Hand-over after the visit to a maker of motion components that has its own production lines and tooling. They need a NEMA 34 dual-shaft stepper motor for customers who build CNC machines and conveyors. The front shaft drives a screw or pulley, and the rear one takes a handwheel, brake or encoder. They plan 20,000 a year. Other body lengths will follow, so they want to reuse as much tooling as possible.

**Performance**
- 1.8 degrees a step, two phases, one cable with four leads.
- 7.07 N m holding torque at 4.24 A a phase, both phases on.
- 2.8 N m at 600 rpm on a 48 V DC chopper driver.
- About 27 W of loss at standstill with a cold winding.
- At most 0.3 N m of detent torque with the power off, so that the handwheel turns easily.

**Fit**
- Body 98 mm long, frame 86 mm square.
- Pilot 73 mm across and 1.6 mm high. Four 6.5 mm holes on a 69.6 mm square take M5 socket screws, put in from the motor's side.
- Front shaft 14 mm h6, 37 mm beyond the pilot, with a 5 x 5 x 25 key.
- Rear shaft 14 mm, 15 mm long, with a 5 mm keyway.
- Four M3 threads on a 46 mm circle at the rear for an encoder.
- The cable runs forward along the body. Its exit may stand at most 12 mm proud of one side.
- At most 3.6 kg.

**Loads and surroundings**
- 220 N across the front shaft, 20 mm from the flange, and 60 N along it either way.
- A 60 N pull on the cable.
- Indoors up to 40 °C, IP40, class B insulation. The motor often stands holding for hours, bolted to a metal bracket.

This is a mid-priced product. Cost counts in every choice, but a motor that misses its holding torque won't sell.

**Design reasoning**

**What the torque asks of 98 mm**

Two phases have four current states, so 200 steps need 50 rotor teeth. Eight stator poles stand 45 degrees apart, or 6.25 tooth pitches. The odd quarter pitch gives the 1.8 degree step.

The caps need 17.5 mm at the front and 16.5 mm at the rear for bearings, coil ends and wiring. That leaves a 64 mm stack. With a 52 mm rotor and 50 mm of toothed iron, the torque needs a surface shear of 7.07 / (2π × 0.026² × 0.05) = 33 kPa. That is high, so the iron and magnets must waste little flux.

**No housing round the iron**

An aluminium tube round the stack would look tidy and seal well. In an 86 mm frame, a 3 mm wall would cut the 6 mm yoke to 3 mm. I leave the stack bare, weld it, paint its outside and clamp it between two caps. Corner flutes 14 mm deep run from the flange to the rear end, so the flange screws go in from behind.

Four M4 x 90 screws tie the caps together. At 2 N m each pulls about 2 / (0.2 × 0.004) = 2,500 N. With friction of 0.15 at a radius of 40 mm, the joint holds some 60 N m, against 7.07.

**Two magnets, four cores**

One magnet between two long cores needs fewer pieces. But its 1,630 mm² face would have to feed cores twice as long. I use two groups, each with a 3 mm neodymium ring between two 12.5 mm cores. Both magnets point the same way, and a 2.5 mm aluminium spacer separates the groups.

A plain steel shaft would short the magnets. Its 314 mm² could carry about 0.57 mWb at 1.8 T, roughly a third of what a ring gives at 1 T. So the shaft is non-magnetic stainless 303.

The two cores of a group must stand half a tooth apart. A tab in each sheet's bore runs in a groove of the shaft, and the teeth stand a quarter pitch off that tab. A core turned over is then half a tooth away, so one sheet profile serves all four cores.

Each stator pole has six teeth at 7 degrees. The rotor's own 7.2 would align every tooth at once and raise the detent. I estimate 0.23 N m.

**Keeping a 0.1 mm air gap**

The tie screws can't centre the caps: an M4 screw in a 4.5 mm hole can shift 0.25 mm, more than the whole gap. Each cap therefore has a 52.18 mm spigot in the honed 52.2 mm bore, turned in the same chucking as its bearing seat. The cost is length: the rotor is 58.5 mm in a 64 mm stack.

**Shaft, bearings and preload**

The 14 mm ends must pass through the bearings, so a 12 mm bore is out and the 15 mm 6202 is the next size. The bearing centres are 75.5 mm apart. The 220 N load puts 220 × 106.5 / 75.5 = 310 N on the front one, small against a dynamic rating of about 7.6 kN. Bending at the 14.5 mm undercut is about 22 MPa. With 12 MPa of torsion and a factor of 3 for the sharp corner, that makes 3 × √(22² + 3 × 12²) = 91 MPa, against a fatigue strength of some 240 MPa for 303.

Clamping the inner rings against the rotor would save turning, but cores and glue lines vary by ±0.4 mm. Both rings stop on shoulders of the shaft instead, 64.5 mm apart. A wave spring behind the rear bearing pushes the rotor forward with 90 N. Its rate is 90 / 1.8 = 50 N/mm, and a stack-up of ±0.54 mm gives 63 to 117 N, against the 60 N thrust. The spring's own load tolerance isn't in that sum, and 5% would use up the margin.

At 7.07 N m the key carries about 1,000 N, or some 23 MPa on its flank in the shaft.

**Winding and heat**

Each pole carries 30 turns of 0.8 mm wire, and four coils in series make a phase. That is about 21 m of wire: 0.0175 × 21 / 0.503 = 0.73 ohm, or about 0.76 with the cable. Loss is 2 × 4.24² × 0.76 = 27 W. At 100 °C the copper's resistance is about 30% higher, so a hot motor gives off about 36 W through its flange and sides.

Two moulded PA6 insulators line the slots from opposite ends. The rear one holds sixteen terminal pins, and a passive ring-shaped board links the coils. Loose splices would need no board, but they mean ten hand joints beside a turning rotor.

**Speed on 48 V**

Both phases at 4.24 A act like 6 A in one, so the motor gives 7.07 / 6 = 1.18 N m/A. At 600 rpm the current alternates at 500 Hz. An estimated 8.4 mH is then 26 ohm. A saturated 48 V chopper gives a fundamental of 61 V, so the limit is about 61 × 1.18 / 26.4 = 2.7 N m before losses. Fewer turns would help here, but would cost holding torque at the given current. I keep the turns, so the 2.8 N m needs a higher supply voltage, which the buyer hasn't accepted yet.

**Getting the cable out**

The four cores are soldered through the board, because a plug would sit in the winding's heat. They loop through a notch in the rear cap into a low hood, which turns the cable forward. Three forks under the hood bite 0.8 mm into each side of the jacket. A closed rubber grommet behind the hood's front wall seals round the cable.

**How it is made at 20,000 a year**

- Sheets: 128 for the stator and 100 for the rotor, over 4.5 million a year. They are stamped from 0.5 mm M400-50A and interlocked in the die. A pierced end sheet parts each pack from the next.
- Caps: die-cast A380, with draft and cored pockets. Only fits and faces are turned. Milling them from plate would waste most of the metal.
- Shaft: turned from 22 mm bar, knurled, milled and ground between centres.
- Insulators and hood: injection moulded. The hood needs no slides.
- Bought: bearings, magnets, spring, shim, key, screws, washers and terminal pins.

**Assembly and service**

The stator is welded, insulated, wound and varnished. Its bore is then honed and washed, and the board soldered on with its cable. The rotor is glued up, ground and fitted with bearings. Rear cap, spring, stator, rotor and front cap go together along one axis.

The magnets go in unmagnetised. Otherwise they would pull the rotor against the bore and collect chips. One pulse round the closed motor magnetises both. The grommet, already on the cable, is seated last, with the hood and key. The hood comes off with two screws; opening the motor itself is factory work.

**Check against the brief**

- Step of 1.8 degrees, two phases, four leads: met.
- Holding torque: to be tested. My estimate is 7.0 to 7.3 N m, so there is no reserve. The low end misses; if the test does too, the rotor needs more flux before release, from thicker magnets or a stronger grade, and the detent must then be estimated anew.
- 2.8 N m at 600 rpm on 48 V: not met, at about 2.7 before losses. The motor can't be released until the buyer accepts a 60 V supply for this point, which gives about 2.7 × 60 / 48 = 3.4 N m before losses, to be confirmed by test. The model below doesn't include the change to a 60 V supply yet.
- Standstill loss: met, 27 W cold.
- Detent: to be tested, estimated at 0.23 N m.
- Body, frame, pilot, holes, shafts, keyways and encoder threads: met at the given nominal sizes. Casting draft makes the flange 86.3 mm at its widest.
- M5 screws from behind: met. The flute's wall is 5.8 mm from a hole's centre and its root blend 5.0 mm, so an 8.5 mm head fits but a 12 mm washer doesn't.
- Cable exit: met, about 10.3 mm proud.
- Mass: estimated at 3.1 kg, to be weighed.
- Shaft loads: met for strength, at 91 MPa against 240. Preload under thrust isn't shown: with the loosest stack-up only 3 N remains under full rearward thrust, before the spring's tolerance. A thicker shim or a stronger spring must mend that, and the shaft's play with both loads at once is to be tested.
- Cable pull of 60 N: to be tested; the forks should hold about 140 N.
- IP40: to be tested. The gap round the shaft is 0.5 mm, but nothing there stops fluid or fine dust.
- Class B at 40 °C: to be tested on the bracket. At 8.4 A/mm² the winding depends on a bare, well-seated flange.
- Shared tooling: met for sheets, caps, board, hood and grommet. Insulators and shaft change with length.
- Cost: not costed, and to be worked out before release. Honing, rotor grinding and two magnets are the price of the torque.

design.py (build123d, millimetres) builds the pieces and their assembly, and ends with product, the parts list, where each made piece names the folder of its shop programs. Its other words: bodies: what moves as one, the first standing still; joins: how the copies of a body hold; joints: a tree, each at 0 in the pose drawn; flexible: thin and springy; cables: drawn only; order: each copy with the way it comes from, and how far; show: about six seconds of the product at work; stands: false if it is held, hung or bolted down; mounted: what a wall, door or bench holds; in_place: wound, tied or threaded where it sits; yearly: how many are made in a year; spec: the ratings, loads, sizes and flows of such a product; drives: what moves each axis; tools: tool points with their payload. Part 1 of 2:

FILE: design.py
"""NEMA 34 dual-shaft hybrid stepper motor: 1.8 degrees a step, 7.07 N m at 4.24 A, 98 mm body, four leads."""

import functools
import math

from build123d import *


# Body. The motor's axis is the product's x, from the flange face to the rear; the pieces have it as their z.
FRAME = 86
FRONT_LENGTH = 17.5
SHEET = 0.5
STATOR_SHEETS = 128  # the die gauges the strip and parts the pack at 64 +-0.25
STACK = STATOR_SHEETS * SHEET
REAR_LENGTH = 16.5
STACK_END = FRONT_LENGTH + STACK
BODY = STACK_END + REAR_LENGTH
FLUTE = 14  # depth of the corner flutes that clear the mounting bolts
FLUTE_R = 5
LOBE_R = 4
SEAM_AT = 17.5  # weld grooves, either side of each flat's middle
SEAM_R = 2
SEAM_DEPTH = 0.4

# NEMA 34 flange
FLANGE = 10
FLANGE_R = 4
BLEND_R, BLEND_RUN_OUT = 0.8, 0.2  # where a flute meets the flange
PILOT_D = 73
PILOT_HIGH = 1.6
MOUNT_PITCH = 69.6
MOUNT_D = 6.5
EDGE_BREAK = 0.3  # at the mounting holes and round the head pockets
RECESS_D, RECESS_FLOOR_D = 54, 52
RECESS_DEPTH = 1.5  # below the flange face

# Tie screws, M4 with the head of ISO 7045, beside the mounting holes
TIE_SIDE = 24.5
TIE_OUT = 38
TIE_D = 4
TIE_LENGTH, TIE_THREAD = 90, 20
TIE_HEAD = (8, 3.1)
TIE_HOLE = 4.5
TIE_LEAD = 5  # plain hole ahead of the rear cap's thread
POCKET_R = 4.6
POCKET_DEPTH = 5
POCKET_FLOOR_R = 0.6
POCKET_MOUTH = (19, 33.5)  # where a head's pocket opens in the flange's edge
LOCK_OD, LOCK_ID, LOCK_T, LOCK_SPLIT = 7, 4.1, 1.2, 0.25  # DIN 7980 M4

# Die-cast caps
STOCK = 0.5  # on faces that are turned
FRONT_DRAFT = 1
REAR_DRAFT = 1.5
CORE_DRAFT = 2
SHUT_DRAFT = 3  # of openings in a wall, at whose edges the halves of a die or mould shut on each other
EDGE_R = 1.2
CAP_FLOOR = 3
ROOM = 38.8  # from the axis to the eight walls round the coil ends
ROOM_R = 2
FLOOR_R = 1
SPIGOT_HIGH = 1.5
SPIGOT_RELIEF = 0.25
SPIGOT_PLAY = 0.02  # a locating fit in the honed bore
SEAT_PLAY = 0.02  # near the top of H7, so that the outer rings slide
BOSS_POCKET_AT = 22.2
BOSS_POCKET_W = 4.2
BOSS_POCKET_ARC = 64
BOSS_POCKET_FLOOR = 5.5
CORED_D = 4.8  # lightening holes in the lobes without a screw
CORED_DEPTH = 14
MOUNT_CORE_D, TIE_CORE_D, TAP_CORE_D = 6, 4, 3  # cored, then drilled
TAP_CORE_DEPTH = 7
SEAT_RELIEF_D = 28  # keeps the seat's floor off the inner ring
SEAT_RELIEF = 0.6
SHAFT_HOLE = 15
LEAD_IN = 0.4
NOTCH_W, NOTCH_IN = 16.2, 36.5  # for the board's tab and the loops of the leads
NOTCH_DEPTH = 14.4
ENCODER_PCD = 46  # M3 holes for an encoder of the HEDS pattern
ENCODER_THREAD = 5
ENCODER_DEPTH = 7
M3_CORE = 2.5

# Stator sheet, inside
POLES = 8
BORE = 52.2
POLE_TEETH = 6
POLE_PITCH = 7  # degrees: near the rotor's 7.2 for torque, off it for a detent under 0.25 N m
POLE_TOOTH = 0.41 * POLE_PITCH
POLE_GROOVE = 1.3
POLE_GROOVE_ROOT = 0.8
NECK = 10  # neck and shoe carry the magnet's and the coil's flux together
YOKE = 37  # half across the flats of the yoke's inside
SHOE_BACK = 29.3  # from the axis to a slot's base
SLOT_TOP = 37.75  # from the axis to a slot's top, behind which the terminals stand
SLOT_R = 1

# Interlocks: the die presses each sheet's half-sheared pegs into the pits of the next, and pierces a pack's end sheet
PEG_D, PEG_HIGH, PEG_TIGHT = 2, 0.3, 0.02  # one set of punches makes pegs, pits and holes, so their spacing is the same in every sheet
STATOR_PEG_PCD = 82
ROTOR_PEG_PCD, ROTOR_PEGS = 34, 6

# Rotor
AIR_GAP = 0.1
ROTOR_D = BORE - 2 * AIR_GAP
ROTOR_TEETH = 50
ROTOR_TOOTH = 1.2
ROTOR_GROOVE = 1.3
ROTOR_GROOVE_ROOT = 0.8
CORE_BORE = 20
CORE_SHEETS = 25
CORE = CORE_SHEETS * SHEET
TAB_W, TAB_TIP, TAB_R = 3, 8.5, 0.4  # in the bore: it runs in the shaft's groove and clocks the core
TOOTH_LEAD = 360 / ROTOR_TEETH / 4  # degrees from the tab to a groove, so that a core turned over stands half a tooth off
FIXTURE_D, FIXTURE_ANGLE = 3, 30  # two holes aslant of the tab: the press's nest takes a core one way up only
MAGNET_OD, MAGNET_ID, MAGNET_T = 50, 20.5, 3  # the bore clears the knurl's crests
SPACER_T = 2.5
GROUP = 2 * CORE + MAGNET_T
ROTOR = 2 * GROUP + SPACER_T  # +-0.4 with its glue lines: the cores are gauged and paired
ROTOR_CLEAR = 0.5  # to the front spigot; it leaves 2 to the rear one
ROTOR_START = FRONT_LENGTH + SPIGOT_HIGH + ROTOR_CLEAR
ROTOR_END = ROTOR_START + ROTOR

# Bearings 6202 and their preload
# Both stop on shoulders of the shaft, so the rotor's iron and glue have no part in the preload.
# Stack +-0.25, caps and shaft +-0.05 each, rings +-0.06 each, shim +-0.02: at worst +-0.54 on 50 N/mm, or 63 to 117 N against 60 N of rated thrust.
BEARING_ID, BEARING_OD, BEARING_W = 15, 35, 11
INNER_RING_OD = 21.4
SHIELD_OD, SHIELD_SUNK = 30, 0.3
BALL_PITCH, BALL_D, BALL_PLAY = 25, 6, 0.02
SHIELD_GAP = 0.05
COLLAR_D, COLLAR_W, COLLAR_CHAMFER = 22, 3, 0.5  # on the shaft, between the front bearing and the first core
BEARING_SPAN = 64.5  # from shoulder to shoulder
FRONT_SHOULDER = ROTOR_START - COLLAR_W
FRONT_BEARING = FRONT_SHOULDER - BEARING_W
REAR_BEARING = FRONT_SHOULDER + BEARING_SPAN
WAVE_OD, WAVE_ID, WAVE_T = 34.5, 28, 0.45
WAVE_FREE, WAVE_HIGH = 3.8, 2  # free, and fitted with 90 N
WAVE_PRESS = 0.2
SHIM_T = 0.3  # keeps the spring's crests off the aluminium
FRONT_SEAT = FRONT_BEARING  # seat floors, from each cap's outer face
REAR_SEAT = BODY - (REAR_BEARING + BEARING_W + WAVE_HIGH + SHIM_T)

# Shaft: 14 h6 ends with DIN 6885 keyways, 15 k5 journals
END_D = 13.99
JOURNAL_D = 15.005  # on average it takes 7 um of a C3 bearing's 18 um of clearance, and 12 at 100 C
CORE_SEAT_D = 20.04  # knurled, 0.04 tight in the cores
SHOULDER_D = 19.2  # the 6202's abutment, where the core seat's lead-in begins
TAB_GROOVE_W, TAB_GROOVE_FLOOR = TAB_W + 0.04, TAB_TIP - 0.2  # holds a core within 0.15 degrees
FRONT_TIP = -PILOT_HIGH - 37
REAR_TIP = BODY + 15
JOURNAL_START = FRONT_BEARING
JOURNAL_END = REAR_BEARING + BEARING_W
TIP_CHAMFER = 0.7
RAMP = 1  # length of the lead-in to each journal; the core seat's is twice as long
UNDERCUT_W, UNDERCUT_D = 2, 14.5  # for the wheel, at each bearing's shoulder
KNURL_RELIEF_D = 19.5  # at the collar
CENTRE_D = 3  # centre holes
KEY_W, KEY_H, KEY_LENGTH = 5, 5, 25
KEY_CHAMFER = 0.3
KEYWAY_W = 4.97  # P9: the key sits tight
KEYWAY_FLOOR = 4  # from the axis
REAR_KEYWAY = 14

# Insulators
LINER = 0.8
LINER_PLAY = 0.15
LINER_LENGTH = STACK / 2 - 0.5
LINER_DRAFT = 0.5
LINER_SLIT = 3.4  # for the winding needle, at the stack's end
SLIT_RIB = 2.4  # the mould's rib that forms the slit is this deep there
END_PLATE = 1.2
END_PLATE_BORE = 54.6
FENCE_IN, FENCE_OUT = 36.3, 37.9  # half across the flats of the wall round the coil ends
FENCE_HIGH = 7
FENCE_DRAFT = 0.7
FENCE_ROOT_R = 0.3
HORN_AT, HORN_W, HORN_ARC = 28.2, 1.3, 26  # keeps a coil end off the bore
PIN_AT, PIN_D, PIN_HIGH = 37.1, 1.3, 4.5  # guide the board down ahead of the terminals
PIN_ANGLES = (0, 180, 270)  # none at the tab: the board fits one way only
POST_W, POST_HIGH = 2.6, 4.4  # one behind each slot, with two terminals
POST_WINDOW = 11  # the fence is open there for the winding needle
REST_W, REST_OUT, REST_WALL = 4.8, 43.4, 1.2  # carries the jacket under the hood's forks, clear of the stack's edge

# Terminal pins
TERMINAL_D, TERMINAL_LENGTH, TERMINAL_POINT = 1.2, 9, 0.35
TERMINAL_AT, TERMINAL_PITCH = 38.2, 4.2
TERMINAL_HOLE, TERMINAL_FOOT = 1.15, 1  # the hole's floor keeps the pin off the iron

# Coils: 30 turns of 0.8 mm solderable enamelled wire, class B
WIRE, WIRE_OVERALL = 0.8, 0.83  # bare, and over its enamel
WIRE_PITCH = 0.85
COIL_SIDE = NECK / 2 + 1.65  # first layer, from the pole's middle
COIL_END = 1.8  # first layer, beyond the stack
COIL_R = 1.2
LEAD_ROW = 35.35  # the start lead lies along the yoke
LAYER_TURNS = [5, 4, 5, 5, 6, 5]  # wound toward the bore and back by turns
CROSSOVER, CROSSOVER_R = 6, 5  # where each turn steps over to the next row, at the front end
WRAP_R = (TERMINAL_D + WIRE_OVERALL) / 2  # each end is wrapped round its terminal
WRAP_AT, WRAP_PITCH, WRAP_HALVES = 4.9, 0.9, 3

# Wiring board, and the film under the cap
BOARD_T = 1.6
BOARD_OUT = 37.7
BOARD_BORE = 55
BOARD_TAB_W, BOARD_TAB_OUT = 14.2, 40.8
BOARD_R = 1
PIN_NOTCH_W = 1.6
BOARD_HOLE = 1.5  # over a terminal's point it finds 0.5 each way
LEAD_HOLE, LEAD_HOLE_AT, LEAD_PITCH = 1.2, 39, 3.4  # for the cable's four cores
FILM_T, FILM_OUT, FILM_BORE = 0.25, 37, 57

# Cable hood; its x runs along the motor from the screws, its z up from the rear cap's flat
HOOD_AT = 87.5
HOOD_FRONT, HOOD_BACK = -10.6, 10.4
HOOD_W, HOOD_TOP_W, HOOD_HIGH = 36, 15, 10.2
HOOD_SKIRT = 1.8
HOOD_TOP_BACK, HOOD_BACK_HIGH = 4.2, 4.4  # the sloping back
HOOD_FRONT_LEAN = 5
HOOD_DRAFT = 1.5
HOOD_WALL = 1.5
HOOD_EDGE_R = 0.4
HOOD_INSIDE_R = 0.5
HOOD_SCREW_Y = 12
HOOD_WELL = 6.4
HOOD_SEAT = 2
HOOD_SCREW_D, HOOD_SCREW_LENGTH, HOOD_HOLE = 3, 6, 3.4  # ISO 7045 M3
HOOD_SCREW_HEAD = (5.6, 2.4)
TONGUE_T, TONGUE_DOWN, TONGUE_PLAY = 1.2, 1.5, 0.3  # locate the hood in the notch
TONGUE_SPAN = 15.2  # over both roots: about 0.25 of play a side where the notch is narrowest beside them
CABLE_D = 7.5
CABLE_UP = 4.3
CABLE_PLAY = 0.3
CORE_WIRE_D = 1.5  # 20 AWG
# Cord anchorage: three forks between the tongues bite into the jacket. Six flanks of about 30 N hold some 140 N, and the oval cannot turn
FORKS, FORK_T, FORK_PITCH = 3, 1.1, 2.6
FORKS_LENGTH = (FORKS - 1) * FORK_PITCH + FORK_T
FORK_BITE, FORK_CROWN_BITE = 0.8, 0.4  # from each side, and from above
FORK_MOUTH, FORK_FLARE = 8.2, 3
FORK_AT = STACK_END - HOOD_AT + TONGUE_PLAY  # a hard pull lays the first fork against the stack's end
POST_WEB = 3.8  # from a tongue's rear end, as far as the screw post lies close beside it
GROMMET_AT, GROMMET_T = -8.3, 2.3
GROMMET_OVERSIZE, GROMMET_BITE = 0.15, 0.2  # into the hood and into the jacket
GROMMET_W = 22

UP = (Align.CENTER, Align.CENTER, Align.MIN)
DOWN = (Align.CENTER, Align.CENTER, Align.MAX)


def tan(degrees):
    return math.tan(math.radians(degrees))


def turned(point, degrees):
    c, s = math.cos(math.radians(degrees)), math.sin(math.radians(degrees))
    return (point[0] * c - point[1] * s, point[0] * s + point[1] * c)


def pinwheel(x, y):
    return [turned((x, y), 90 * k) for k in range(4)]


def both_sides(half):
    """A point list on +x, and its mirror image."""
    return half + [(-x, y) for x, y in reversed(half) if abs(x) > 1e-6]


def downward(z):
    return Plane((0, 0, z), x_dir=(1, 0, 0), z_dir=(0, 0, -1))


def walls(part):
    return part.faces().filter_by(Plane.XY, reverse=True)


def octagon(half, radius=0):
    with BuildSketch(mode=Mode.PRIVATE) as shape:
        RegularPolygon(half, POLES, major_radius=False, rotation=180 / POLES)
        if radius:
            fillet(shape.vertices(), radius)
    return shape.sketch


def body_outline():
    """The square with fluted corners that the stack and both caps share."""
    with BuildSketch(mode=Mode.PRIVATE) as outline:
        Rectangle(FRAME, FRAME)
        with GridLocations(FRAME, FRAME, 2, 2):
            Rectangle(2 * FLUTE, 2 * FLUTE, mode=Mode.SUBTRACT)
        fillet(outline.vertices().sort_by_distance((0, 0, 0))[:4], FLUTE_R)
        fillet(outline.vertices().sort_by_distance((0, 0, 0))[-8:], LOBE_R)
    return outline.sketch


def slot_corners(inset=0.0):
    """Half of the winding slot on +y, between the necks of two poles: at the shoe, at the yoke, and at its top."""
    half = 180 / POLES
    cos = math.cos(math.radians(half))
    side, yoke, base, top = NECK / 2 + inset, YOKE - inset, SHOE_BACK + inset, SLOT_TOP - inset
    foot, shoulder = base / cos - side * tan(half), (top / cos - yoke) / tan(half)
    return [turned(corner, -half) for corner in ((-side, foot), (-side, yoke), (-shoulder, yoke))]


def slot_outline(inset=0.0, radius=SLOT_R):
    with BuildSketch(mode=Mode.PRIVATE) as slot:
        Polygon(*both_sides(slot_corners(inset)), align=None)
        fillet(slot.vertices(), radius)
    return slot.sketch


def groove(radius, degrees, depth, root, past=0.2):
    """The gap between two teeth on +y: so many degrees wide at the radius, and root wide at radius + depth."""
    x, y = turned((0, radius), -degrees / 2)
    return both_sides([(x + (x - root / 2) * past, y - depth * past), (root / 2, radius + depth)])


def slots():
    return PolarLocations(0, POLES, start_angle=180 / POLES)


def ring(outer, inner, high):
    with BuildPart(mode=Mode.PRIVATE) as part:
        with BuildSketch():
            Circle(outer / 2)
            Circle(inner / 2, mode=Mode.SUBTRACT)
        extrude(amount=high)
    return part.part


def revolved(profile):
    with BuildPart(mode=Mode.PRIVATE) as part:
        with BuildSketch(Plane.XZ):
            Polygon(*profile, align=None)
        revolve(axis=Axis.Z)
    return part.part


# Stator and rotor iron

STACK_HOLES = pinwheel(TIE_SIDE, TIE_OUT) + pinwheel(-TIE_SIDE, TIE_OUT)  # four for the screws, four for the welding jig's pins
SLOT_MOUTH = BORE * math.sin(math.radians(360 / POLES - (POLE_TEETH - 1) * POLE_PITCH - POLE_TOOTH) / 2)
POLE_GROOVES = [POLE_PITCH * (k + 1 - POLE_TEETH / 2) for k in range(POLE_TEETH - 1)]  # degrees from a pole's middle
ROTOR_GAP = 360 / ROTOR_TEETH - math.degrees(2 * ROTOR_TOOTH / ROTOR_D)  # degrees between two teeth


STATOR_PEG_PLACES = [turned((0, STATOR_PEG_PCD / 2), 360 / POLES * (k + 0.5)) for k in range(POLES)]
ROTOR_PEG_PLACES = [turned((ROTOR_PEG_PCD / 2, 0), 360 / ROTOR_PEGS * k) for k in range(ROTOR_PEGS)]
FIXTURE_HOLES = pinwheel(*turned((ROTOR_PEG_PCD / 2, 0), FIXTURE_ANGLE))[::2]


def interlocked(plan, places):
    """A sheet with a peg above and a pit below at each place."""
    with BuildPart(mode=Mode.PRIVATE) as sheet:
        extrude(plan, amount=SHEET)
        with Locations(places):
            Cylinder(PEG_D / 2, PEG_HIGH, align=UP, mode=Mode.SUBTRACT)
            with Locations((0, 0, SHEET)):
                Cylinder((PEG_D + PEG_TIGHT) / 2, PEG_HIGH, align=UP)
    return sheet.part


@functools.cache
def stator_plan():
    seam_out = FRAME / 2 + SEAM_R - SEAM_DEPTH
    outline, slot = body_outline(), slot_outline()
    with BuildSketch(mode=Mode.PRIVATE) as plan:
        add(outline)
        Circle(BORE / 2, mode=Mode.SUBTRACT)
        with slots():
            add(slot, mode=Mode.SUBTRACT)
            Rectangle(SLOT_MOUTH, SHOE_BACK + SLOT_R, align=(Align.CENTER, Align.MIN), mode=Mode.SUBTRACT)
        with PolarLocations(0, POLES), Locations([Rot(0, 0, angle) for angle in POLE_GROOVES]):
            Polygon(*groove(BORE / 2, POLE_PITCH - POLE_TOOTH, POLE_GROOVE, POLE_GROOVE_ROOT), align=None, mode=Mode.SUBTRACT)
        with Locations(STACK_HOLES):
            Circle(TIE_HOLE / 2, mode=Mode.SUBTRACT)
        with Locations(pinwheel(SEAM_AT, seam_out) + pinwheel(-SEAM_AT, seam_out)):
            Circle(SEAM_R, mode=Mode.SUBTRACT)
    return plan.sketch


def make_stator_lamination():
    blank = interlocked(stator_plan(), STATOR_PEG_PLACES)
    with BuildPart() as sheet:
        add(blank)
    return sheet.part


def make_stator_end_lamination():
    plan = stator_plan()
    with BuildPart() as sheet:
        extrude(plan, amount=SHEET)
        with Locations(STATOR_PEG_PLACES):
            Hole(PEG_D / 2)
    return sheet.part


@functools.cache
def rotor_bore():
    with BuildSketch(mode=Mode.PRIVATE) as bore:
        Circle(CORE_BORE / 2)
        with Locations((0, TAB_TIP)):
            RectangleRounded(TAB_W, CORE_BORE, TAB_R, align=(Align.CENTER, Align.MIN), mode=Mode.SUBTRACT)
    return bore.sketch


@functools.cache
def rotor_plan():
    bore = rotor_bore()
    with BuildSketch(mode=Mode.PRIVATE) as plan:
        Circle(ROTOR_D / 2)
        with PolarLocations(0, ROTOR_TEETH, start_angle=TOOTH_LEAD):
            Polygon(*groove(ROTOR_D / 2, ROTOR_GAP, -ROTOR_GROOVE, ROTOR_GROOVE_ROOT), align=None, mode=Mode.SUBTRACT)
        add(bore, mode=Mode.SUBTRACT)
        with Locations(FIXTURE_HOLES):
            Circle(FIXTURE_D / 2, mode=Mode.SUBTRACT)
    return plan.sketch


def make_rotor_lamination():
    blank = interlocked(rotor_plan(), ROTOR_PEG_PLACES)
    with BuildPart() as sheet:
        add(blank)
    return sheet.part


def make_rotor_end_lamination():
    plan = rotor_plan()
    with BuildPart() as sheet:
        extrude(plan, amount=SHEET)
        with Locations(ROTOR_PEG_PLACES):
            Hole(PEG_D / 2)
    return sheet.part


def make_magnet():
    return ring(MAGNET_OD, MAGNET_ID, MAGNET_T)


def make_centre_spacer():
    with BuildPart() as spacer:
        with BuildSketch():
            Circle(MAGNET_OD / 2)
            Circle(MAGNET_ID / 2, mode=Mode.SUBTRACT)
        extrude(amount=SPACER_T)
    return spacer.part


def make_shaft():
    end, journal, seat, undercut = END_D / 2, JOURNAL_D / 2, CORE_SEAT_D / 2, UNDERCUT_D / 2
    collar, relief, centre = COLLAR_D / 2, KNURL_RELIEF_D / 2, CENTRE_D / 2 / tan(30)
    with BuildPart() as shaft:
        with BuildSketch(Plane.XZ):
            Polygon(
                (0, FRONT_TIP + centre), (CENTRE_D / 2, FRONT_TIP), (end - TIP_CHAMFER, FRONT_TIP), (end, FRONT_TIP + TIP_CHAMFER),
                (end, JOURNAL_START - RAMP), (journal, JOURNAL_START), (journal, FRONT_SHOULDER - UNDERCUT_W),
                (undercut, FRONT_SHOULDER - UNDERCUT_W), (undercut, FRONT_SHOULDER),
                (collar - COLLAR_CHAMFER, FRONT_SHOULDER), (collar, FRONT_SHOULDER + COLLAR_CHAMFER), (collar, ROTOR_START),
                (relief, ROTOR_START), (relief, ROTOR_START + UNDERCUT_W), (seat, ROTOR_START + UNDERCUT_W),
                (seat, REAR_BEARING - 2 * RAMP), (SHOULDER_D / 2, REAR_BEARING),
                (undercut, REAR_BEARING), (undercut, REAR_BEARING + UNDERCUT_W), (journal, REAR_BEARING + UNDERCUT_W),
                (journal, JOURNAL_END), (end, JOURNAL_END + RAMP),
                (end, REAR_TIP - TIP_CHAMFER), (end - TIP_CHAMFER, REAR_TIP), (CENTRE_D / 2, REAR_TIP), (0, REAR_TIP - centre),
                align=None)
        revolve(axis=Axis.Z)
        with BuildSketch(Plane((0, TAB_GROOVE_FLOOR, 0), x_dir=(0, 0, 1), z_dir=(0, 1, 0))):  # for the cores' tabs, open to the rear
            SlotCenterPoint((REAR_BEARING, 0), (ROTOR_START, 0), TAB_GROOVE_W)
        extrude(amount=collar, mode=Mode.SUBTRACT)
        with BuildSketch(Plane((0, KEYWAY_FLOOR, 0), x_dir=(0, 0, 1), z_dir=(0, 1, 0))):  # both keyways run out at the tips
            with Locations((FRONT_TIP, 0)):
                SlotOverall(2 * KEY_LENGTH, KEYWAY_W)
            with Locations((REAR_TIP, 0)):
                SlotOverall(2 * REAR_KEYWAY, KEYWAY_W)
        extrude(amount=KEY_H, mode=Mode.SUBTRACT)
    return shaft.part


# End caps: z = 0 is the outer face, +z points to the stack

FRONT_TIES = pinwheel(-TIE_SIDE, TIE_OUT)
REAR_TIES = pinwheel(TIE_SIDE, TIE_OUT)
MOUNTS = pinwheel(MOUNT_PITCH / 2, MOUNT_PITCH / 2)
ENCODER_HOLES = pinwheel(ENCODER_PCD / 2, 0)
SPIGOT_D = BORE - SPIGOT_PLAY
SEAT_D = BEARING_OD + SEAT_PLAY
BOSS_D = BORE + 2 * STOCK
FRONT_PARTING = EDGE_R - STOCK
REAR_FLAT = FRAME / 2 - (HOOD_AT - STACK_END) * tan(REAR_DRAFT)  # the rear cap's flat, at the hood screws


def through_pin(d, start, end):
    """A tapered pin of the die that meets the other half."""
    return revolved([(0, start), (d / 2, start), (d / 2 - abs(end - start) * tan(CORE_DRAFT), end), (0, end)])


def core_pin(d, top, depth):
    """A tapered pin of the die that reaches down from top to a blind, rounded end."""
    with BuildPart(mode=Mode.PRIVATE) as pin:
        with Locations((0, 0, top)):
            Cone(d / 2 - depth * tan(CORE_DRAFT), d / 2, depth, align=DOWN)
        fillet(pin.edges().sort_by(Axis.Z)[0], FLOOR_R)
    return pin.part


def cap_hollows(length, seat, free_lobes):
    """What the die's inner half forms in either cap: coil room, bearing pocket, pockets in the boss, holes in the lobes."""
    rim, top = length + STOCK, length + SPIGOT_HIGH + STOCK
    plan = octagon(ROOM, ROOM_R)
    with BuildPart(mode=Mode.PRIVATE) as room:
        with BuildSketch(downward(rim)):
            add(plan)
        extrude(amount=rim - CAP_FLOOR, taper=CORE_DRAFT)
        with Locations((0, 0, top)):
            Cone(BOSS_D / 2 + top * tan(CORE_DRAFT), BOSS_D / 2, top, align=DOWN, mode=Mode.SUBTRACT)
        fillet(room.edges().group_by(Axis.Z)[0], FLOOR_R)
    with BuildPart(mode=Mode.PRIVATE) as pocket:
        with BuildSketch(downward(top)):
            SlotArc(Edge.make_circle(BOSS_POCKET_AT, start_angle=45 - BOSS_POCKET_ARC / 2, end_angle=45 + BOSS_POCKET_ARC / 2), BOSS_POCKET_W)
        extrude(amount=top - BOSS_POCKET_FLOOR, taper=CORE_DRAFT)
        fillet(pocket.edges().group_by(Axis.Z)[0], FLOOR_R)
    return [room.part, core_pin(BEARING_OD - STOCK, top, top - seat - STOCK),
            *[Rot(0, 0, 90 * k) * pocket.part for k in range(4)],
            *[Pos(x, y) * core_pin(CORED_D, rim, CORED_DEPTH) for x, y in free_lobes]]


def cap_boss(length):
    """The part of the bearing boss that stands above the rim and becomes the spigot."""
    high = SPIGOT_HIGH
    return revolved([(0, length + STOCK), (BOSS_D / 2 + high * tan(CORE_DRAFT), length + STOCK), (BOSS_D / 2, length + high + STOCK), (0, length + high + STOCK)])


def cap_turning(length, seat):
    """What the lathe takes off the stack side in one chucking: rim, spigot, the 35 H7 seat of the 6202, shaft hole."""
    top, spigot, bore = length + SPIGOT_HIGH, SPIGOT_D / 2, SEAT_D / 2
    clear = BOSS_D / 2 + 1
    return revolved([
        (0, -FLANGE), (SHAFT_HOLE / 2, -FLANGE), (SHAFT_HOLE / 2, seat - SEAT_RELIEF), (SEAT_RELIEF_D / 2, seat - SEAT_RELIEF),
        (SEAT_RELIEF_D / 2, seat), (bore, seat), (bore, top - LEAD_IN), (bore + LEAD_IN, top), (spigot - LEAD_IN, top),
        (spigot, top - LEAD_IN), (spigot, length - SPIGOT_RELIEF), (clear, length - SPIGOT_RELIEF), (clear, length),
        (FRAME, length), (FRAME, top + 2 * STOCK), (0, top + 2 * STOCK)])


def head_pockets():
    """Room for the tie screws' heads, open to the flange's edge. Each is cast with a bevelled rim, of which the lathe leaves an edge break."""
    near, far = POCKET_MOUTH
    edge, out = FRAME / 2, FRAME / 2 + 2
    centre = Vector(-TIE_SIDE, TIE_OUT)

    def wall(x, way):
        mouth = Vector(-x, edge)
        reach = mouth - centre
        touch = centre + (reach.normalized() * POCKET_R).rotate(Axis.Z, way * math.degrees(math.acos(POCKET_R / reach.length)))
        return touch, touch + (mouth - touch) * ((out - touch.Y) / (edge - touch.Y))

    (a, a_out), (b, b_out) = wall(near, -1), wall(far, 1)
    with BuildPart(mode=Mode.PRIVATE) as pocket:
        with BuildSketch(Plane.XY.offset(-STOCK)) as plan:
            with BuildLine():
                Polyline(a, a_out, b_out, b)
                ThreePointArc(b, centre - Vector(0, POCKET_R), a)
            make_face()
        extrude(amount=POCKET_DEPTH + STOCK, taper=SHUT_DRAFT)
        fillet(pocket.edges().group_by(Axis.Z)[-1], POCKET_FLOOR_R)
        with BuildSketch(Plane.XY.offset(-STOCK)):
            add(plan.sketch_local)
            offset(amount=(STOCK + EDGE_BREAK) * (1 - tan(SHUT_DRAFT)), kind=Kind.INTERSECTION)
        extrude(amount=STOCK + 2 * EDGE_BREAK, taper=45)
    return [Rot(0, 0, 90 * k) * pocket.part for k in range(4)]


def front_hollows():
    """What the die's outer half forms in the front cap: head pockets, cored mounting holes, the recess in the pilot."""
    face = -PILOT_HIGH - STOCK
    with BuildPart(mode=Mode.PRIVATE) as recess:
        with Locations((0, 0, face)):
            Cone(RECESS_D / 2, RECESS_FLOOR_D / 2, RECESS_DEPTH - face, align=UP)
        fillet(recess.edges().sort_by(Axis.Z)[-1], FLOOR_R)
    pin = through_pin(MOUNT_CORE_D, -STOCK, FLANGE)
    return [recess.part, *head_pockets(), *[Pos(x, y) * pin for x, y in MOUNTS]]


def front_skirt():
    """The fluted part behind the flange, with the blend at its root, which runs out at the flange's edge."""
    outline, high = body_outline(), FRONT_LENGTH + STOCK - FLANGE
    with BuildPart(mode=Mode.PRIVATE) as skirt:
        with BuildSketch(Plane.XY.offset(FLANGE)):
            add(outline)
        extrude(amount=high)
        draft(walls(skirt), Plane.XY.offset(FLANGE), FRONT_DRAFT)
    with BuildPart(mode=Mode.PRIVATE) as blend:
        add(skirt.part)
        with Locations((0, 0, FLANGE)):
            Box(2 * FRAME, 2 * FRAME, STOCK, align=DOWN)
        fillet(blend.faces().filter_by(Plane.XY).sort_by(Axis.Z)[1].inner_wires()[0].edges(), BLEND_R)
        with BuildSketch(Plane.XY.offset(FLANGE)):
            RectangleRounded(FRAME - 2 * BLEND_RUN_OUT, FRAME - 2 * BLEND_RUN_OUT, FLANGE_R)
        extrude(amount=2 * BLEND_R, taper=FRONT_DRAFT, mode=Mode.INTERSECT)
    return [skirt.part, blend.part]


@functools.cache
def front_casting():
    skirt, boss = front_skirt(), cap_boss(FRONT_LENGTH)
    pin = through_pin(TIE_CORE_D, FRONT_LENGTH + STOCK, POCKET_DEPTH)
    hollows = [*cap_hollows(FRONT_LENGTH, FRONT_SEAT, REAR_TIES), *front_hollows(), *[Pos(x, y) * pin for x, y in FRONT_TIES]]
    with BuildPart(mode=Mode.PRIVATE) as cap:
        with BuildSketch(Plane.XY.offset(-STOCK)):
            RectangleRounded(FRAME, FRAME, FLANGE_R)
        extrude(amount=FLANGE + STOCK)
        draft(walls(cap), Plane.XY.offset(FLANGE), FRONT_DRAFT)
        fillet(cap.edges().group_by(Axis.Z)[0], EDGE_R)
        add(skirt)
        with BuildSketch(downward(-STOCK)):
            Circle(PILOT_D / 2 + STOCK)
        extrude(amount=PILOT_HIGH, taper=CORE_DRAFT)
        add(boss)
        add(hollows, mode=Mode.SUBTRACT)
    return cap.part


def make_front_cap():
    pilot, face = PILOT_D / 2, -PILOT_HIGH
    casting, inside = front_casting(), cap_turning(FRONT_LENGTH, FRONT_SEAT)
    with BuildPart() as cap:
        add(casting)
        add(inside, mode=Mode.SUBTRACT)
        with BuildSketch(Plane.XZ):  # NEMA 34 pilot and flange face
            Polygon((0, face), (pilot - LEAD_IN, face), (pilot, face + LEAD_IN), (pilot, 0), (FRAME, 0), (FRAME, face - 2 * STOCK), (0, face - 2 * STOCK), align=None)
        revolve(axis=Axis.Z, mode=Mode.SUBTRACT)
        with Locations([Pos(x, y) * side.location for x, y in MOUNTS for side in (downward(0), Plane.XY.offset(FLANGE))]):
            CounterSinkHole(MOUNT_D / 2, MOUNT_D / 2 + EDGE_BREAK, FLANGE, counter_sink_angle=90)
        with Locations(FRONT_TIES):
            Cylinder(TIE_HOLE / 2, FRONT_LENGTH, align=UP, mode=Mode.SUBTRACT)
    return cap.part


def lead_notch():
    """The way out for the leads, in the rear cap's upper wall and open to the stack."""
    with BuildPart(mode=Mode.PRIVATE) as notch:
        with BuildSketch(downward(REAR_LENGTH + STOCK)):
            with Locations((0, -FRAME / 2)):
                Rectangle(NOTCH_W, FRAME - 2 * NOTCH_IN)
        extrude(amount=NOTCH_DEPTH + STOCK, taper=SHUT_DRAFT)
        fillet(notch.edges().group_by(Axis.Z)[0].filter_by(Axis.Y), FLOOR_R)
    return notch.part


def rear_hollows():
    """What the die's inner half forms in the rear cap."""
    lead = through_pin(TIE_CORE_D, REAR_LENGTH + STOCK, REAR_LENGTH - TIE_LEAD) + through_pin(TAP_CORE_D, REAR_LENGTH - TIE_LEAD, TAP_CORE_DEPTH)
    return [*cap_hollows(REAR_LENGTH, REAR_SEAT, FRONT_TIES), lead_notch(), *[Pos(x, y) * lead for x, y in REAR_TIES]]


@functools.cache
def rear_casting():
    rim = REAR_LENGTH + STOCK
    outline, boss = body_outline(), cap_boss(REAR_LENGTH)
    hollows = rear_hollows() + [Pos(x, y) * through_pin(TAP_CORE_D, 0, TAP_CORE_DEPTH) for x, y in REAR_TIES]
    with BuildPart(mode=Mode.PRIVATE) as cap:
        with BuildSketch():
            add(outline)
        extrude(amount=rim)
        draft(walls(cap), downward(REAR_LENGTH), REAR_DRAFT)
        fillet(cap.edges().group_by(Axis.Z)[0], EDGE_R)
        add(boss)
        add(hollows, mode=Mode.SUBTRACT)
    return cap.part


def hood_screw_planes():
    """The hood's screw holes in the rear cap, square to its drafted flat; z points out."""
    out = Vector(0, 1, -tan(REAR_DRAFT)).normalized()
    return [Plane((x, REAR_FLAT, BODY - HOOD_AT), z_dir=out) for x in (-HOOD_SCREW_Y, HOOD_SCREW_Y)]


def make_rear_cap():
    casting, inside = rear_casting(), cap_turning(REAR_LENGTH, REAR_SEAT)
    with BuildPart() as cap:
        add(casting)
        add(inside, mode=Mode.SUBTRACT)
        with Locations(REAR_TIES):
            Cylinder(TIE_D / 2, REAR_LENGTH, align=UP, mode=Mode.SUBTRACT)
        with Locations([(x, y, REAR_LENGTH) for x, y in REAR_TIES]):
            Cylinder(TIE_HOLE / 2, TIE_LEAD, align=DOWN, mode=Mode.SUBTRACT)
        with Locations(ENCODER_HOLES):
            Cylinder(HOOD_SCREW_D / 2, ENCODER_THREAD, align=UP, mode=Mode.SUBTRACT)
            Cylinder(M3_CORE / 2, ENCODER_DEPTH, align=UP, mode=Mode.SUBTRACT)
        with Locations(hood_screw_planes()):
            Cylinder(HOOD_SCREW_D / 2, 2 * HOOD_SCREW_LENGTH, mode=Mode.SUBTRACT)
    return cap.part


# Winding: an insulator's z = 0 lies on the stack's end, +z points away from it

def down_the_slot(outline, top):
    """From top to a liner's tip, narrowing by its draft."""
    with BuildPart(mode=Mode.PRIVATE) as prism:
        with BuildSketch(Plane.XY.offset(-LINER_LENGTH)):
            add(outline)
        extrude(amount=LINER_LENGTH + top)
        draft(walls(prism), downward(0), LINER_DRAFT)
    return prism.part


def liner_plugs():
    """The eight slot liners, still solid."""
    plug = down_the_slot(slot_outline(LINER_PLAY, SLOT_R - LINER_PLAY), 0)
    return [Rot(0, 0, 360 / POLES * (k + 0.5)) * plug for k in range(POLES)]


def liner_slits():
    """The needle's way through each liner, behind the slot's mouth. It opens toward the liner's tip."""
    with BuildPart(mode=Mode.PRIVATE) as slit:
        with BuildSketch():
            with Locations((0, SHOE_BACK)):
                Rectangle(LINER_SLIT, SLIT_RIB)
        extrude(amount=-LINER_LENGTH)
        draft(walls(slit), Plane.XY, SHUT_DRAFT)
    return [Rot(0, 0, 360 / POLES * (k + 0.5)) * slit.part for k in range(POLES)]


@functools.cache
def insulator():
    wire_room = down_the_slot(slot_outline(LINER_PLAY + LINER, SLOT_R / 2), END_PLATE)
    needle_slit = down_the_slot(Pos(0, SHOE_BACK) * Rectangle(LINER_SLIT, 2 * LINER_SLIT), END_PLATE)
    plate, plugs, slits = octagon(FENCE_OUT, SLOT_R), liner_plugs(), liner_slits()
    fence = octagon(FENCE_IN + (FENCE_HIGH - END_PLATE) * tan(FENCE_DRAFT), SLOT_R)
    with BuildPart(mode=Mode.PRIVATE) as horn:
        with BuildSketch(Plane.XY.offset(END_PLATE)):
            SlotArc(Edge.make_circle(HORN_AT, start_angle=-HORN_ARC / 2, end_angle=HORN_ARC / 2), HORN_W)
        extrude(amount=FENCE_HIGH - END_PLATE, taper=FENCE_DRAFT)
    with BuildPart(mode=Mode.PRIVATE) as part:
        with BuildSketch():
            add(plate)
        extrude(amount=FENCE_HIGH, taper=FENCE_DRAFT)
        with BuildSketch(downward(FENCE_HIGH)):
            add(fence)
        extrude(amount=FENCE_HIGH - END_PLATE, taper=FENCE_DRAFT, mode=Mode.SUBTRACT)
        fillet(part.edges().group_by(Axis.Z)[1], FENCE_ROOT_R)
        Cylinder(END_PLATE_BORE / 2, END_PLATE, align=UP, mode=Mode.SUBTRACT)
        add(plugs)
        add(slits, mode=Mode.SUBTRACT)
        with slots():
            add([wire_room, needle_slit], mode=Mode.SUBTRACT)
        with PolarLocations(0, POLES):
            add(horn.part)
    return part.part


def make_front_insulator():
    base = insulator()
    with BuildPart() as part:
        add(base)
    return part.part


def terminal_post():
    """On +y: a post for two terminals, still without their holes."""
    high = POST_HIGH - END_PLATE
    with BuildPart(mode=Mode.PRIVATE) as post:
        with BuildSketch(Plane((0, TERMINAL_AT, END_PLATE))):
            SlotCenterToCenter(TERMINAL_PITCH, POST_W)
        extrude(amount=high, taper=FENCE_DRAFT)
    return post.part


def cable_rest():
    """A shelf on a web, which stands out into the rear cap's notch."""
    with BuildPart(mode=Mode.PRIVATE) as rest:
        with BuildSketch():
            Polygon(*both_sides([(REST_WALL / 2, PIN_AT), (REST_WALL / 2, REST_OUT - REST_WALL), (REST_W / 2, REST_OUT - REST_WALL), (REST_W / 2, REST_OUT)]), align=None)
        extrude(amount=FENCE_HIGH, taper=FENCE_DRAFT)
    return rest.part


START_TERMINAL, FINISH_TERMINAL = [turned((way * TERMINAL_PITCH / 2, TERMINAL_AT), way * 180 / POLES) for way in (1, -1)]
COIL_TERMINALS = [[turned(at, 360 / POLES * pole) for at in (START_TERMINAL, FINISH_TERMINAL)] for pole in range(POLES)]
TERMINAL_PLACES = [at for pair in COIL_TERMINALS for at in pair]


def make_rear_insulator():
    base, post, rest = insulator(), terminal_post(), cable_rest()
    with BuildPart(mode=Mode.PRIVATE) as window:
        with BuildSketch(downward(FENCE_HIGH)):
            with Locations((0, -FENCE_OUT)):
                Rectangle(POST_WINDOW, POST_WINDOW)
        extrude(amount=FENCE_HIGH - END_PLATE, taper=FENCE_DRAFT)
    with BuildPart() as part:
        add(base)
        with slots():
            add(window.part, mode=Mode.SUBTRACT)
            add(post)
        with Locations([(x, y, POST_HIGH) for x, y in TERMINAL_PLACES]):
            CounterSinkHole(TERMINAL_HOLE / 2, BOARD_HOLE / 2, POST_HIGH - TERMINAL_FOOT)
        with Locations([(*turned((PIN_AT, 0), angle), FENCE_HIGH) for angle in PIN_ANGLES]):
            Cone(PIN_D / 2, PIN_D / 2 - PIN_HIGH * tan(CORE_DRAFT), PIN_HIGH, align=UP)
        add(rest)
    return part.part


def make_terminal_pin():
    with BuildPart() as pin:
        Cylinder(TERMINAL_D / 2, TERMINAL_LENGTH, align=UP)
        chamfer(pin.edges().filter_by(GeomType.CIRCLE), TERMINAL_POINT)
    return pin.part


def wrap(source, terminal, way):
    """From source on to a terminal and up it, in half turns; way is 1 for anticlockwise. Each corner and its bend radius."""
    centre = Vector(*terminal, source.Z)
    reach = source - centre
    out = reach.normalized().rotate(Axis.Z, way * math.degrees(math.acos(WRAP_R / reach.length))) * WRAP_R
    rise = Vector(0, 0, WRAP_PITCH / 2)
    radius = math.hypot(WRAP_R, rise.Z / 2)
    ahead = out.normalized().rotate(Axis.Z, way * 90) * radius
    corners = []
    for half in range(WRAP_HALVES):
        corners += [(centre + out + ahead, radius), (centre - out + ahead + rise, radius)]
        centre, out, ahead = centre + rise, -out, -ahead
    return [*corners, (centre + out + ahead.normalized() * WIRE / 2, 0)]


def winding():
    """The wire's way round the pole on +y, from terminal to terminal: each corner and its bend radius; z = 0 is the stack's middle."""
    def corner(side, layer, end, level, y):
        at = Vector(side * (COIL_SIDE + layer * WIRE_PITCH), y, end * (STACK / 2 + COIL_END + level * WIRE_PITCH))
        return at, COIL_R + min(layer, level) * WIRE_PITCH

    y, top = LEAD_ROW, STACK / 2 + WRAP_AT
    start = Vector(START_TERMINAL[0] + WRAP_R, START_TERMINAL[1] - WRAP_R, top)
    on_row = Vector(start.X + (y - start.Y) * CROSSOVER / WIRE_PITCH, y, top)
    corners = [*reversed(wrap(start, START_TERMINAL, -1)), (start, CROSSOVER_R), (on_row, CROSSOVER_R), (Vector(-COIL_SIDE, y, top), COIL_R), corner(-1, 0, -1, 0, y)]
    for layer, turns in enumerate(LAYER_TURNS):
        for turn in range(turns):
            z, before, y = corners[-1][0].Z, y, y - WIRE_PITCH * (-1) ** layer
            climb = turn == turns - 1  # a layer's last corner lifts the wire on to the next
            corners += [(Vector(-CROSSOVER / 2, before, z), CROSSOVER_R), (Vector(CROSSOVER / 2, y, z), CROSSOVER_R),
                        corner(1, layer, -1, layer, y), corner(1, layer, 1, layer, y), corner(-1, layer, 1, layer, y), corner(-1, layer, -1, layer + climb, y)]
    finish = Vector(corners[-3][0].X, y, top)  # the last turn leaves the slot for its terminal
    return [*corners[:-3], (finish, COIL_R), *wrap(finish, FINISH_TERMINAL, -1)]


def wire_bends():
    """For each bend of the winding: where it begins and ends, the wire's heading before and after it, and its radius."""
    corners = winding()
    for (last, _), (at, radius), (following, _) in zip(corners, corners[1:], corners[2:]):
        before, after = (at - last).normalized(), (following - at).normalized()
        reach = radius * tan(before.get_angle(after) / 2)
        yield at - before * reach, at + after * reach, before, after, radius


def make_coil():
    (start, _), (second, _), *_, (finish, _) = winding()
    at, runs = start, []
    for enter, leave, heading, _, _ in wire_bends():
        if (enter - at).length > 1e-6:
            runs.append(Edge.make_line(at, enter))
        runs.append(Edge.make_tangent_arc(enter, heading, leave))
        at = leave
    with BuildPart() as coil:
        with BuildSketch(Plane(start, z_dir=second - start)):
            Circle(WIRE_OVERALL / 2)
        sweep(path=Wire([*runs, Edge.make_line(at, finish)]))
    return coil.part


LEAD_HOLES = [((k - 1.5) * LEAD_PITCH, LEAD_HOLE_AT) for k in range(4)]


def make_wiring_board():
    outline = octagon(BOARD_OUT)
    with BuildPart() as board:
        with BuildSketch() as plan:
            add(outline)
            Rectangle(BOARD_TAB_W, BOARD_TAB_OUT, align=(Align.CENTER, Align.MIN))
            fillet(plan.vertices().filter_by(lambda v: abs(v.X) < BOARD_TAB_W and v.Y > 0), BOARD_R)
            Circle(BOARD_BORE / 2, mode=Mode.SUBTRACT)
            with Locations([Rot(0, 0, angle) * Pos(PIN_AT + PIN_NOTCH_W, 0) for angle in PIN_ANGLES]):
                SlotCenterToCenter(2 * PIN_NOTCH_W, PIN_NOTCH_W, mode=Mode.SUBTRACT)
            with Locations(TERMINAL_PLACES):
                Circle(BOARD_HOLE / 2, mode=Mode.SUBTRACT)
            with Locations(LEAD_HOLES):
                Circle(LEAD_HOLE / 2, mode=Mode.SUBTRACT)
        extrude(amount=BOARD_T)
    return board.part


def make_insulating_ring():
    outline = octagon(FILM_OUT, ROOM_R)
    with BuildPart() as film:
        with BuildSketch():
            add(outline)
            Circle(FILM_BORE / 2, mode=Mode.SUBTRACT)
        extrude(amount=FILM_T)
    return film.part


# Cable hood

def hood_section(wall=0.0):
    """Across the hood: a low skirt, sloping sides and a flat top; with wall, the room inside."""
    foot = HOOD_W / 2 - HOOD_SKIRT * tan(HOOD_DRAFT)
    slope = math.degrees(math.atan2(HOOD_HIGH - HOOD_SKIRT, foot - HOOD_TOP_W / 2))
    knee = wall * tan((90 - slope) / 2)
    return both_sides([(HOOD_W / 2 - wall, 0), (foot - wall + knee * tan(HOOD_DRAFT), HOOD_SKIRT - knee), (HOOD_TOP_W / 2 - wall * tan(slope / 2), HOOD_HIGH - wall)])


def hood_block(wall=0.0):
    back = HOOD_BACK - HOOD_BACK_HIGH * tan(HOOD_DRAFT)
    ends = [Plane((HOOD_FRONT, 0, 0), z_dir=(-1, 0, tan(HOOD_FRONT_LEAN))), Plane((HOOD_BACK, 0, 0), z_dir=(1, 0, tan(HOOD_DRAFT))),
            Plane((back, 0, HOOD_BACK_HIGH), z_dir=(HOOD_HIGH - HOOD_BACK_HIGH, 0, back - HOOD_TOP_BACK))]
    with BuildPart(mode=Mode.PRIVATE) as block:
        with BuildSketch(Plane.YZ):
            Polygon(*hood_section(wall), align=None)
        extrude(amount=HOOD_W, both=True)
        for end in ends:
            split(bisect_by=end.offset(-wall), keep=Keep.BOTTOM)
    return block.part


def screw_wells(width, depth):
    """Round-ended wells about the hood's screws, open to the sides; width is at the top."""
    with BuildPart(mode=Mode.PRIVATE) as wells:
        with BuildSketch(downward(HOOD_HIGH)):
            with GridLocations(0, 2 * HOOD_SCREW_Y + HOOD_W, 1, 2):
                SlotCenterToCenter(HOOD_W, width, rotation=90)
        extrude(amount=depth, taper=HOOD_DRAFT)
    return wells.part


def cable_arch():
    """The arch in the hood's front wall."""
    r = CABLE_D / 2 + CABLE_PLAY / 2
    foot = r + CABLE_UP * tan(HOOD_DRAFT)
    with BuildPart(mode=Mode.PRIVATE) as arch:
        with BuildSketch(Plane.YZ.offset(HOOD_FRONT)):
            with BuildLine():
                Polyline((-r, CABLE_UP), (-foot, 0), (foot, 0), (r, CABLE_UP))
                ThreePointArc((r, CABLE_UP), (0, CABLE_UP + r), (-r, CABLE_UP))
            make_face()
        extrude(amount=GROMMET_AT - HOOD_FRONT)
    return arch.part

def hood_tongues():
    """Two tongues that reach into the notch, and between them the forks that grip the jacket."""
    length, y = FORKS_LENGTH, (TONGUE_SPAN - TONGUE_T) / 2
    top = HOOD_HIGH - HOOD_WALL / 2
    grown = 2 * (top + TONGUE_DOWN) * tan(FENCE_DRAFT)
    r = CABLE_D / 2 - FORK_BITE
    crown, knee = CABLE_UP + CABLE_D / 2 - FORK_CROWN_BITE, FORK_FLARE - TONGUE_DOWN
    flank = r + (crown - r - knee) * tan(FENCE_DRAFT)
    with BuildPart(mode=Mode.PRIVATE) as tongues:
        with BuildSketch(downward(top)):
            with Locations((FORK_AT + length / 2, 0)):
                Rectangle(length + grown, 2 * y + TONGUE_T)
        extrude(amount=top + TONGUE_DOWN, taper=FENCE_DRAFT)
        with BuildSketch(Plane.XY.offset(-TONGUE_DOWN)):
            with Locations((FORK_AT + length / 2, 0)), GridLocations(FORK_PITCH, 0, FORKS - 1, 1):
                Rectangle(FORK_PITCH - FORK_T, 2 * y - TONGUE_T)
        extrude(amount=top + TONGUE_DOWN, taper=FENCE_DRAFT, mode=Mode.SUBTRACT)
        with BuildSketch(Plane.YZ):
            with BuildLine():
                Polyline((-r, crown - r), (-flank, knee), (-FORK_MOUTH / 2, -TONGUE_DOWN), (FORK_MOUTH / 2, -TONGUE_DOWN), (flank, knee), (r, crown - r))
                ThreePointArc((r, crown - r), (0, crown), (-r, crown - r))
            make_face()
        extrude(amount=HOOD_W, both=True, mode=Mode.SUBTRACT)
    return tongues.part


def post_webs():
    """Each joins a tongue to the screw post beside it, and ends flush with the last fork."""
    y, grown = (TONGUE_SPAN - TONGUE_T) / 2, 2 * (HOOD_HIGH + TONGUE_DOWN) * tan(FENCE_DRAFT)
    with BuildPart(mode=Mode.PRIVATE) as webs:
        with BuildSketch(downward(HOOD_HIGH)):
            with Locations((FORK_AT + FORKS_LENGTH - POST_WEB / 2, 0)), GridLocations(0, HOOD_SCREW_Y + y, 1, 2):
                Rectangle(POST_WEB + grown, HOOD_SCREW_Y - y)
        extrude(amount=HOOD_HIGH, taper=FENCE_DRAFT)
    return webs.part


def hood_room():
    inside, posts, tongues, webs = hood_block(HOOD_WALL), screw_wells(HOOD_WELL + 2 * HOOD_WALL, HOOD_HIGH), hood_tongues(), post_webs()
    with BuildPart(mode=Mode.PRIVATE) as room:
        add(inside)
        fillet(room.edges().group_by(Axis.Z)[-1], HOOD_INSIDE_R)
        add([posts, tongues, webs], mode=Mode.SUBTRACT)
    return room.part


def make_hood():
    block, tongues = hood_block(), hood_tongues()
    hollows = [hood_room(), cable_arch(), screw_wells(HOOD_WELL, HOOD_HIGH - HOOD_SEAT)]
    with BuildPart() as hood:
        add(block)
        fillet(hood.edges().filter_by(lambda e: e.center().Z > 0.1), HOOD_EDGE_R)
        add(tongues)
        add(hollows, mode=Mode.SUBTRACT)
        with GridLocations(0, 2 * HOOD_SCREW_Y, 1, 2):
            Cylinder(HOOD_HOLE / 2, HOOD_SEAT, align=UP, mode=Mode.SUBTRACT)
    return hood.part


def make_grommet():
    """Closed all round the jacket: it seals the hood and keeps the cable off the stack. Its z runs along the cable."""
    mouth, land = CABLE_D / 2, CABLE_D / 2 - GROMMET_BITE
    bore = revolved([(0, 0), (mouth, 0), (land, LEAD_IN), (land, GROMMET_T - LEAD_IN), (mouth, GROMMET_T), (0, GROMMET_T)])
    with BuildPart() as grommet:
        with BuildSketch():
            Polygon(*hood_section(HOOD_WALL - GROMMET_OVERSIZE), align=None)
            Rectangle(GROMMET_W, 2 * HOOD_HIGH, mode=Mode.INTERSECT)
        extrude(amount=GROMMET_T)
        with Locations((0, CABLE_UP)):
            add(bore, mode=Mode.SUBTRACT)
    return grommet.part


# Bought parts

def make_inner_ring():
    with BuildPart() as part:
        add(ring(INNER_RING_OD, BEARING_ID, BEARING_W))
        chamfer(part.edges().filter_by(GeomType.CIRCLE).sort_by(SortBy.RADIUS)[:2], LEAD_IN)
        with Locations((0, 0, BEARING_W / 2)):  # raceway
            Torus(BALL_PITCH / 2, BALL_D / 2 + BALL_PLAY, mode=Mode.SUBTRACT)
    return part.part


def make_outer_ring():
    with BuildPart() as part:
        add(ring(BEARING_OD, INNER_RING_OD + 2 * SHIELD_GAP, BEARING_W))
        chamfer(part.edges().filter_by(GeomType.CIRCLE).sort_by(SortBy.RADIUS)[-2:], LEAD_IN)
        with Locations((0, 0, 0), (0, 0, BEARING_W)):
            Cylinder(SHIELD_OD / 2, 2 * SHIELD_SUNK, mode=Mode.SUBTRACT)
        with Locations((0, 0, BEARING_W / 2)):
            Torus(BALL_PITCH / 2, BALL_D / 2)
    return part.part


def make_wave_spring():
    wave = (WAVE_HIGH + WAVE_PRESS - WAVE_T) / 2
    rims = [Edge.make_spline([(*turned((d / 2, 0), a), wave + wave * math.cos(math.radians(3 * a))) for a in range(0, 360, 10)], periodic=True) for d in (WAVE_ID, WAVE_OD)]
    with BuildPart() as spring:
        extrude(Face.make_surface_from_curves(*rims), amount=WAVE_T, dir=(0, 0, 1))
    return spring.part


def make_shim():
    return ring(WAVE_OD, SEAT_RELIEF_D, SHIM_T)


def make_key():
    with BuildPart() as key:
        with BuildSketch():
            SlotOverall(KEY_LENGTH, KEY_W)
        extrude(amount=KEY_H)
        chamfer(key.edges().group_by(Axis.Z)[0] + key.edges().group_by(Axis.Z)[-1], KEY_CHAMFER)
    return key.part


def make_lock_washer():
    with BuildPart() as washer:
        add(ring(LOCK_OD, LOCK_ID, LOCK_T))
        with Locations(Location((LOCK_OD / 2, 0, LOCK_T / 2), (30, 0, 0))):
            Box(LOCK_OD / 2, LOCK_SPLIT, 4 * LOCK_T, mode=Mode.SUBTRACT)
    return washer.part


def pan_screw(d, length, head_d, head_high):
    """ISO 7045, with its cross recess."""
    r, tip = head_d / 2, 0.12 * d
    with BuildPart() as screw:
        with BuildSketch(Plane.XZ):
            with BuildLine():
                Polyline((0, head_high), (0, -length), (d / 2 - tip, -length), (d / 2, tip - length), (d / 2, 0), (r, 0), (r, 0.45 * head_high))
                ThreePointArc((r, 0.45 * head_high), (0.85 * r, 0.8 * head_high), (0.55 * r, head_high))
                Line((0.55 * r, head_high), (0, head_high))
            make_face()
        revolve(axis=Axis.Z)
        for plane in (Plane.XZ, Plane.YZ):
            with BuildSketch(plane):
                Polygon(*both_sides([(0.1 * r, 0.3 * head_high), (0.53 * r, head_high)]), align=None)
            extrude(amount=0.11 * r, both=True, mode=Mode.SUBTRACT)
    return screw.part


def make_tie_screw():
    return pan_screw(TIE_D, TIE_LENGTH, *TIE_HEAD)


def make_hood_screw():
    return pan_screw(HOOD_SCREW_D, HOOD_SCREW_LENGTH, *HOOD_SCREW_HEAD)


AXIS_Z = FRAME / 2 + (FLANGE - FRONT_PARTING) * tan(FRONT_DRAFT)  # the flange's widest edge is on the floor


def rearward(x, turn=0):
    """On the motor's axis at x, with the piece's z to the rear and its y up."""
    return Location(Plane((x, 0, AXIS_Z), x_dir=(0, 1, 0), z_dir=(1, 0, 0))) * Rot(0, 0, turn)


def forward(x):
    return rearward(x) * Rot(0, 180, 0)


HOOD_PLACE = Location((HOOD_AT, 0, AXIS_Z + REAR_FLAT), (0, REAR_DRAFT, 0))
BOARD_AT = STACK_END + FENCE_HIGH
GROUPS_AT = [ROTOR_START, ROTOR_END - GROUP]
SPACER_AT = ROTOR_START + GROUP
# Each core lies with its end sheet on the magnet, so every second one is turned over: north, south, north, south, at 0, 3.6, 0, 3.6 degrees.
# Both magnets point the same way, and one pulse magnetises them; the spacer parts the two groups.
CORES = [place for x in GROUPS_AT for place in (rearward(x), forward(x + GROUP))]
HEAD_AT = POCKET_DEPTH - LOCK_T

if __name__ == "__main__":
    stator_sheet, rotor_sheet, rotor_end_sheet = make_stator_lamination(), make_rotor_lamination(), make_rotor_end_lamination()
    coil, terminal, magnet, inner_ring, outer_ring = make_coil(), make_terminal_pin(), make_magnet(), make_inner_ring(), make_outer_ring()
    tie_screw, lock_washer, hood_screw = make_tie_screw(), make_lock_washer(), make_hood_screw()
    assembly = Compound(children=[
        rearward(0) * make_front_cap(),  # Front cap-1
        forward(BODY) * make_rear_cap(),  # Rear cap-1
        *[rearward(FRONT_LENGTH + k * SHEET) * stator_sheet for k in range(STATOR_SHEETS - 1)],  # Stator lamination
        rearward(STACK_END - SHEET) * make_stator_end_lamination(),  # Stator end lamination-1
        forward(FRONT_LENGTH) * make_front_insulator(),  # Front insulator-1
        rearward(STACK_END) * make_rear_insulator(),  # Rear insulator-1
        *[rearward(FRONT_LENGTH + STACK / 2, 360 / POLES * pole) * coil for pole in range(POLES)],  # Coil
        rearward(BOARD_AT) * make_wiring_board(),  # Wiring board-1
        *[rearward(STACK_END + TERMINAL_FOOT) * Pos(x, y) * terminal for x, y in TERMINAL_PLACES],  # Terminal pin
        forward(BODY - CAP_FLOOR) * make_insulating_ring(),  # Insulating ring-1
        rearward(0) * make_shaft(),  # Shaft-1
        Pos(FRONT_TIP + KEY_LENGTH / 2, 0, AXIS_Z + KEYWAY_FLOOR) * make_key(),  # Key-1
        *[core * Pos(0, 0, k * SHEET) * rotor_sheet for core in CORES for k in range(CORE_SHEETS - 1)],  # Rotor lamination
        *[core * Pos(0, 0, CORE - SHEET) * rotor_end_sheet for core in CORES],  # Rotor end lamination
        *[rearward(x + CORE) * magnet for x in GROUPS_AT],  # Magnet
        rearward(SPACER_AT) * make_centre_spacer(),  # Centre spacer-1
        *[rearward(x) * inner_ring for x in (FRONT_BEARING, REAR_BEARING)],  # Bearing inner ring
        *[rearward(x) * outer_ring for x in (FRONT_BEARING, REAR_BEARING)],  # Bearing outer ring
        rearward(REAR_BEARING + BEARING_W - WAVE_PRESS) * make_wave_spring(),  # Wave spring-1
        forward(BODY - REAR_SEAT) * make_shim(),  # Shim-1
        *[rearward(HEAD_AT) * Pos(x, y) * lock_washer for x, y in FRONT_TIES],  # Lock washer
        *[rearward(HEAD_AT) * Pos(x, y) * Rot(180, 0, 0) * tie_screw for x, y in FRONT_TIES],  # Tie screw
        HOOD_PLACE * make_hood(),  # Hood-1
        HOOD_PLACE * Location(Plane.YZ.offset(GROMMET_AT)) * make_grommet(),  # Grommet-1
        *[HOOD_PLACE * Pos(0, y, HOOD_SEAT) * hood_screw for y in (-HOOD_SCREW_Y, HOOD_SCREW_Y)],  # Hood screw
    ])


def copies(name, count):
    return [f"{name}-{k + 1}" for k in range(count)]


def put(names, way, travel):
    return {"put": names, "from": way, "travel": travel}


FRONT, REAR, ABOVE = [-1, 0, 0], [1, 0, 0], [0, 0, 1]
STATOR_IRON = [*copies("Stator lamination", STATOR_SHEETS - 1), "Stator end lamination-1"]
COILS, TERMINALS = copies("Coil", POLES), copies("Terminal pin", 2 * POLES)
ROTOR_SHEETS = copies("Rotor lamination", len(CORES) * (CORE_SHEETS - 1))
CORE_IRON = [[*ROTOR_SHEETS[k * (CORE_SHEETS - 1):(k + 1) * (CORE_SHEETS - 1)], f"Rotor end lamination-{k + 1}"] for k in range(len(CORES))]
ROTOR_IRON = [sheet for core in CORE_IRON for sheet in core]
ROTOR_STACK = ["@core 1", "Magnet-1", "@core 2", "Centre spacer-1", "@core 3", "Magnet-2", "@core 4"]
OFF_KNURL = round(UNDERCUT_W / SHEET)  # the first sheets lie over the relief, held by their interlocks
HOLDING_TORQUE, RUNNING_TORQUE = 7.07, 2.8


def pack(name, sheets, way):
    """Stacked and interlocked in the die, from the end sheet on; it leaves the press as one part."""
    return {"group": name, "steps": [{"put": sheets[-1:]}, *[put([sheet], way, 5) for sheet in reversed(sheets[:-1])]]}


JACKET_START = HOOD_AT + FORK_AT + FORKS * FORK_PITCH
CABLE_Z = (HOOD_PLACE * Pos(FORK_AT, 0, CABLE_UP)).position.Z
CABLE_END = Vector(50.5, 0, 145)
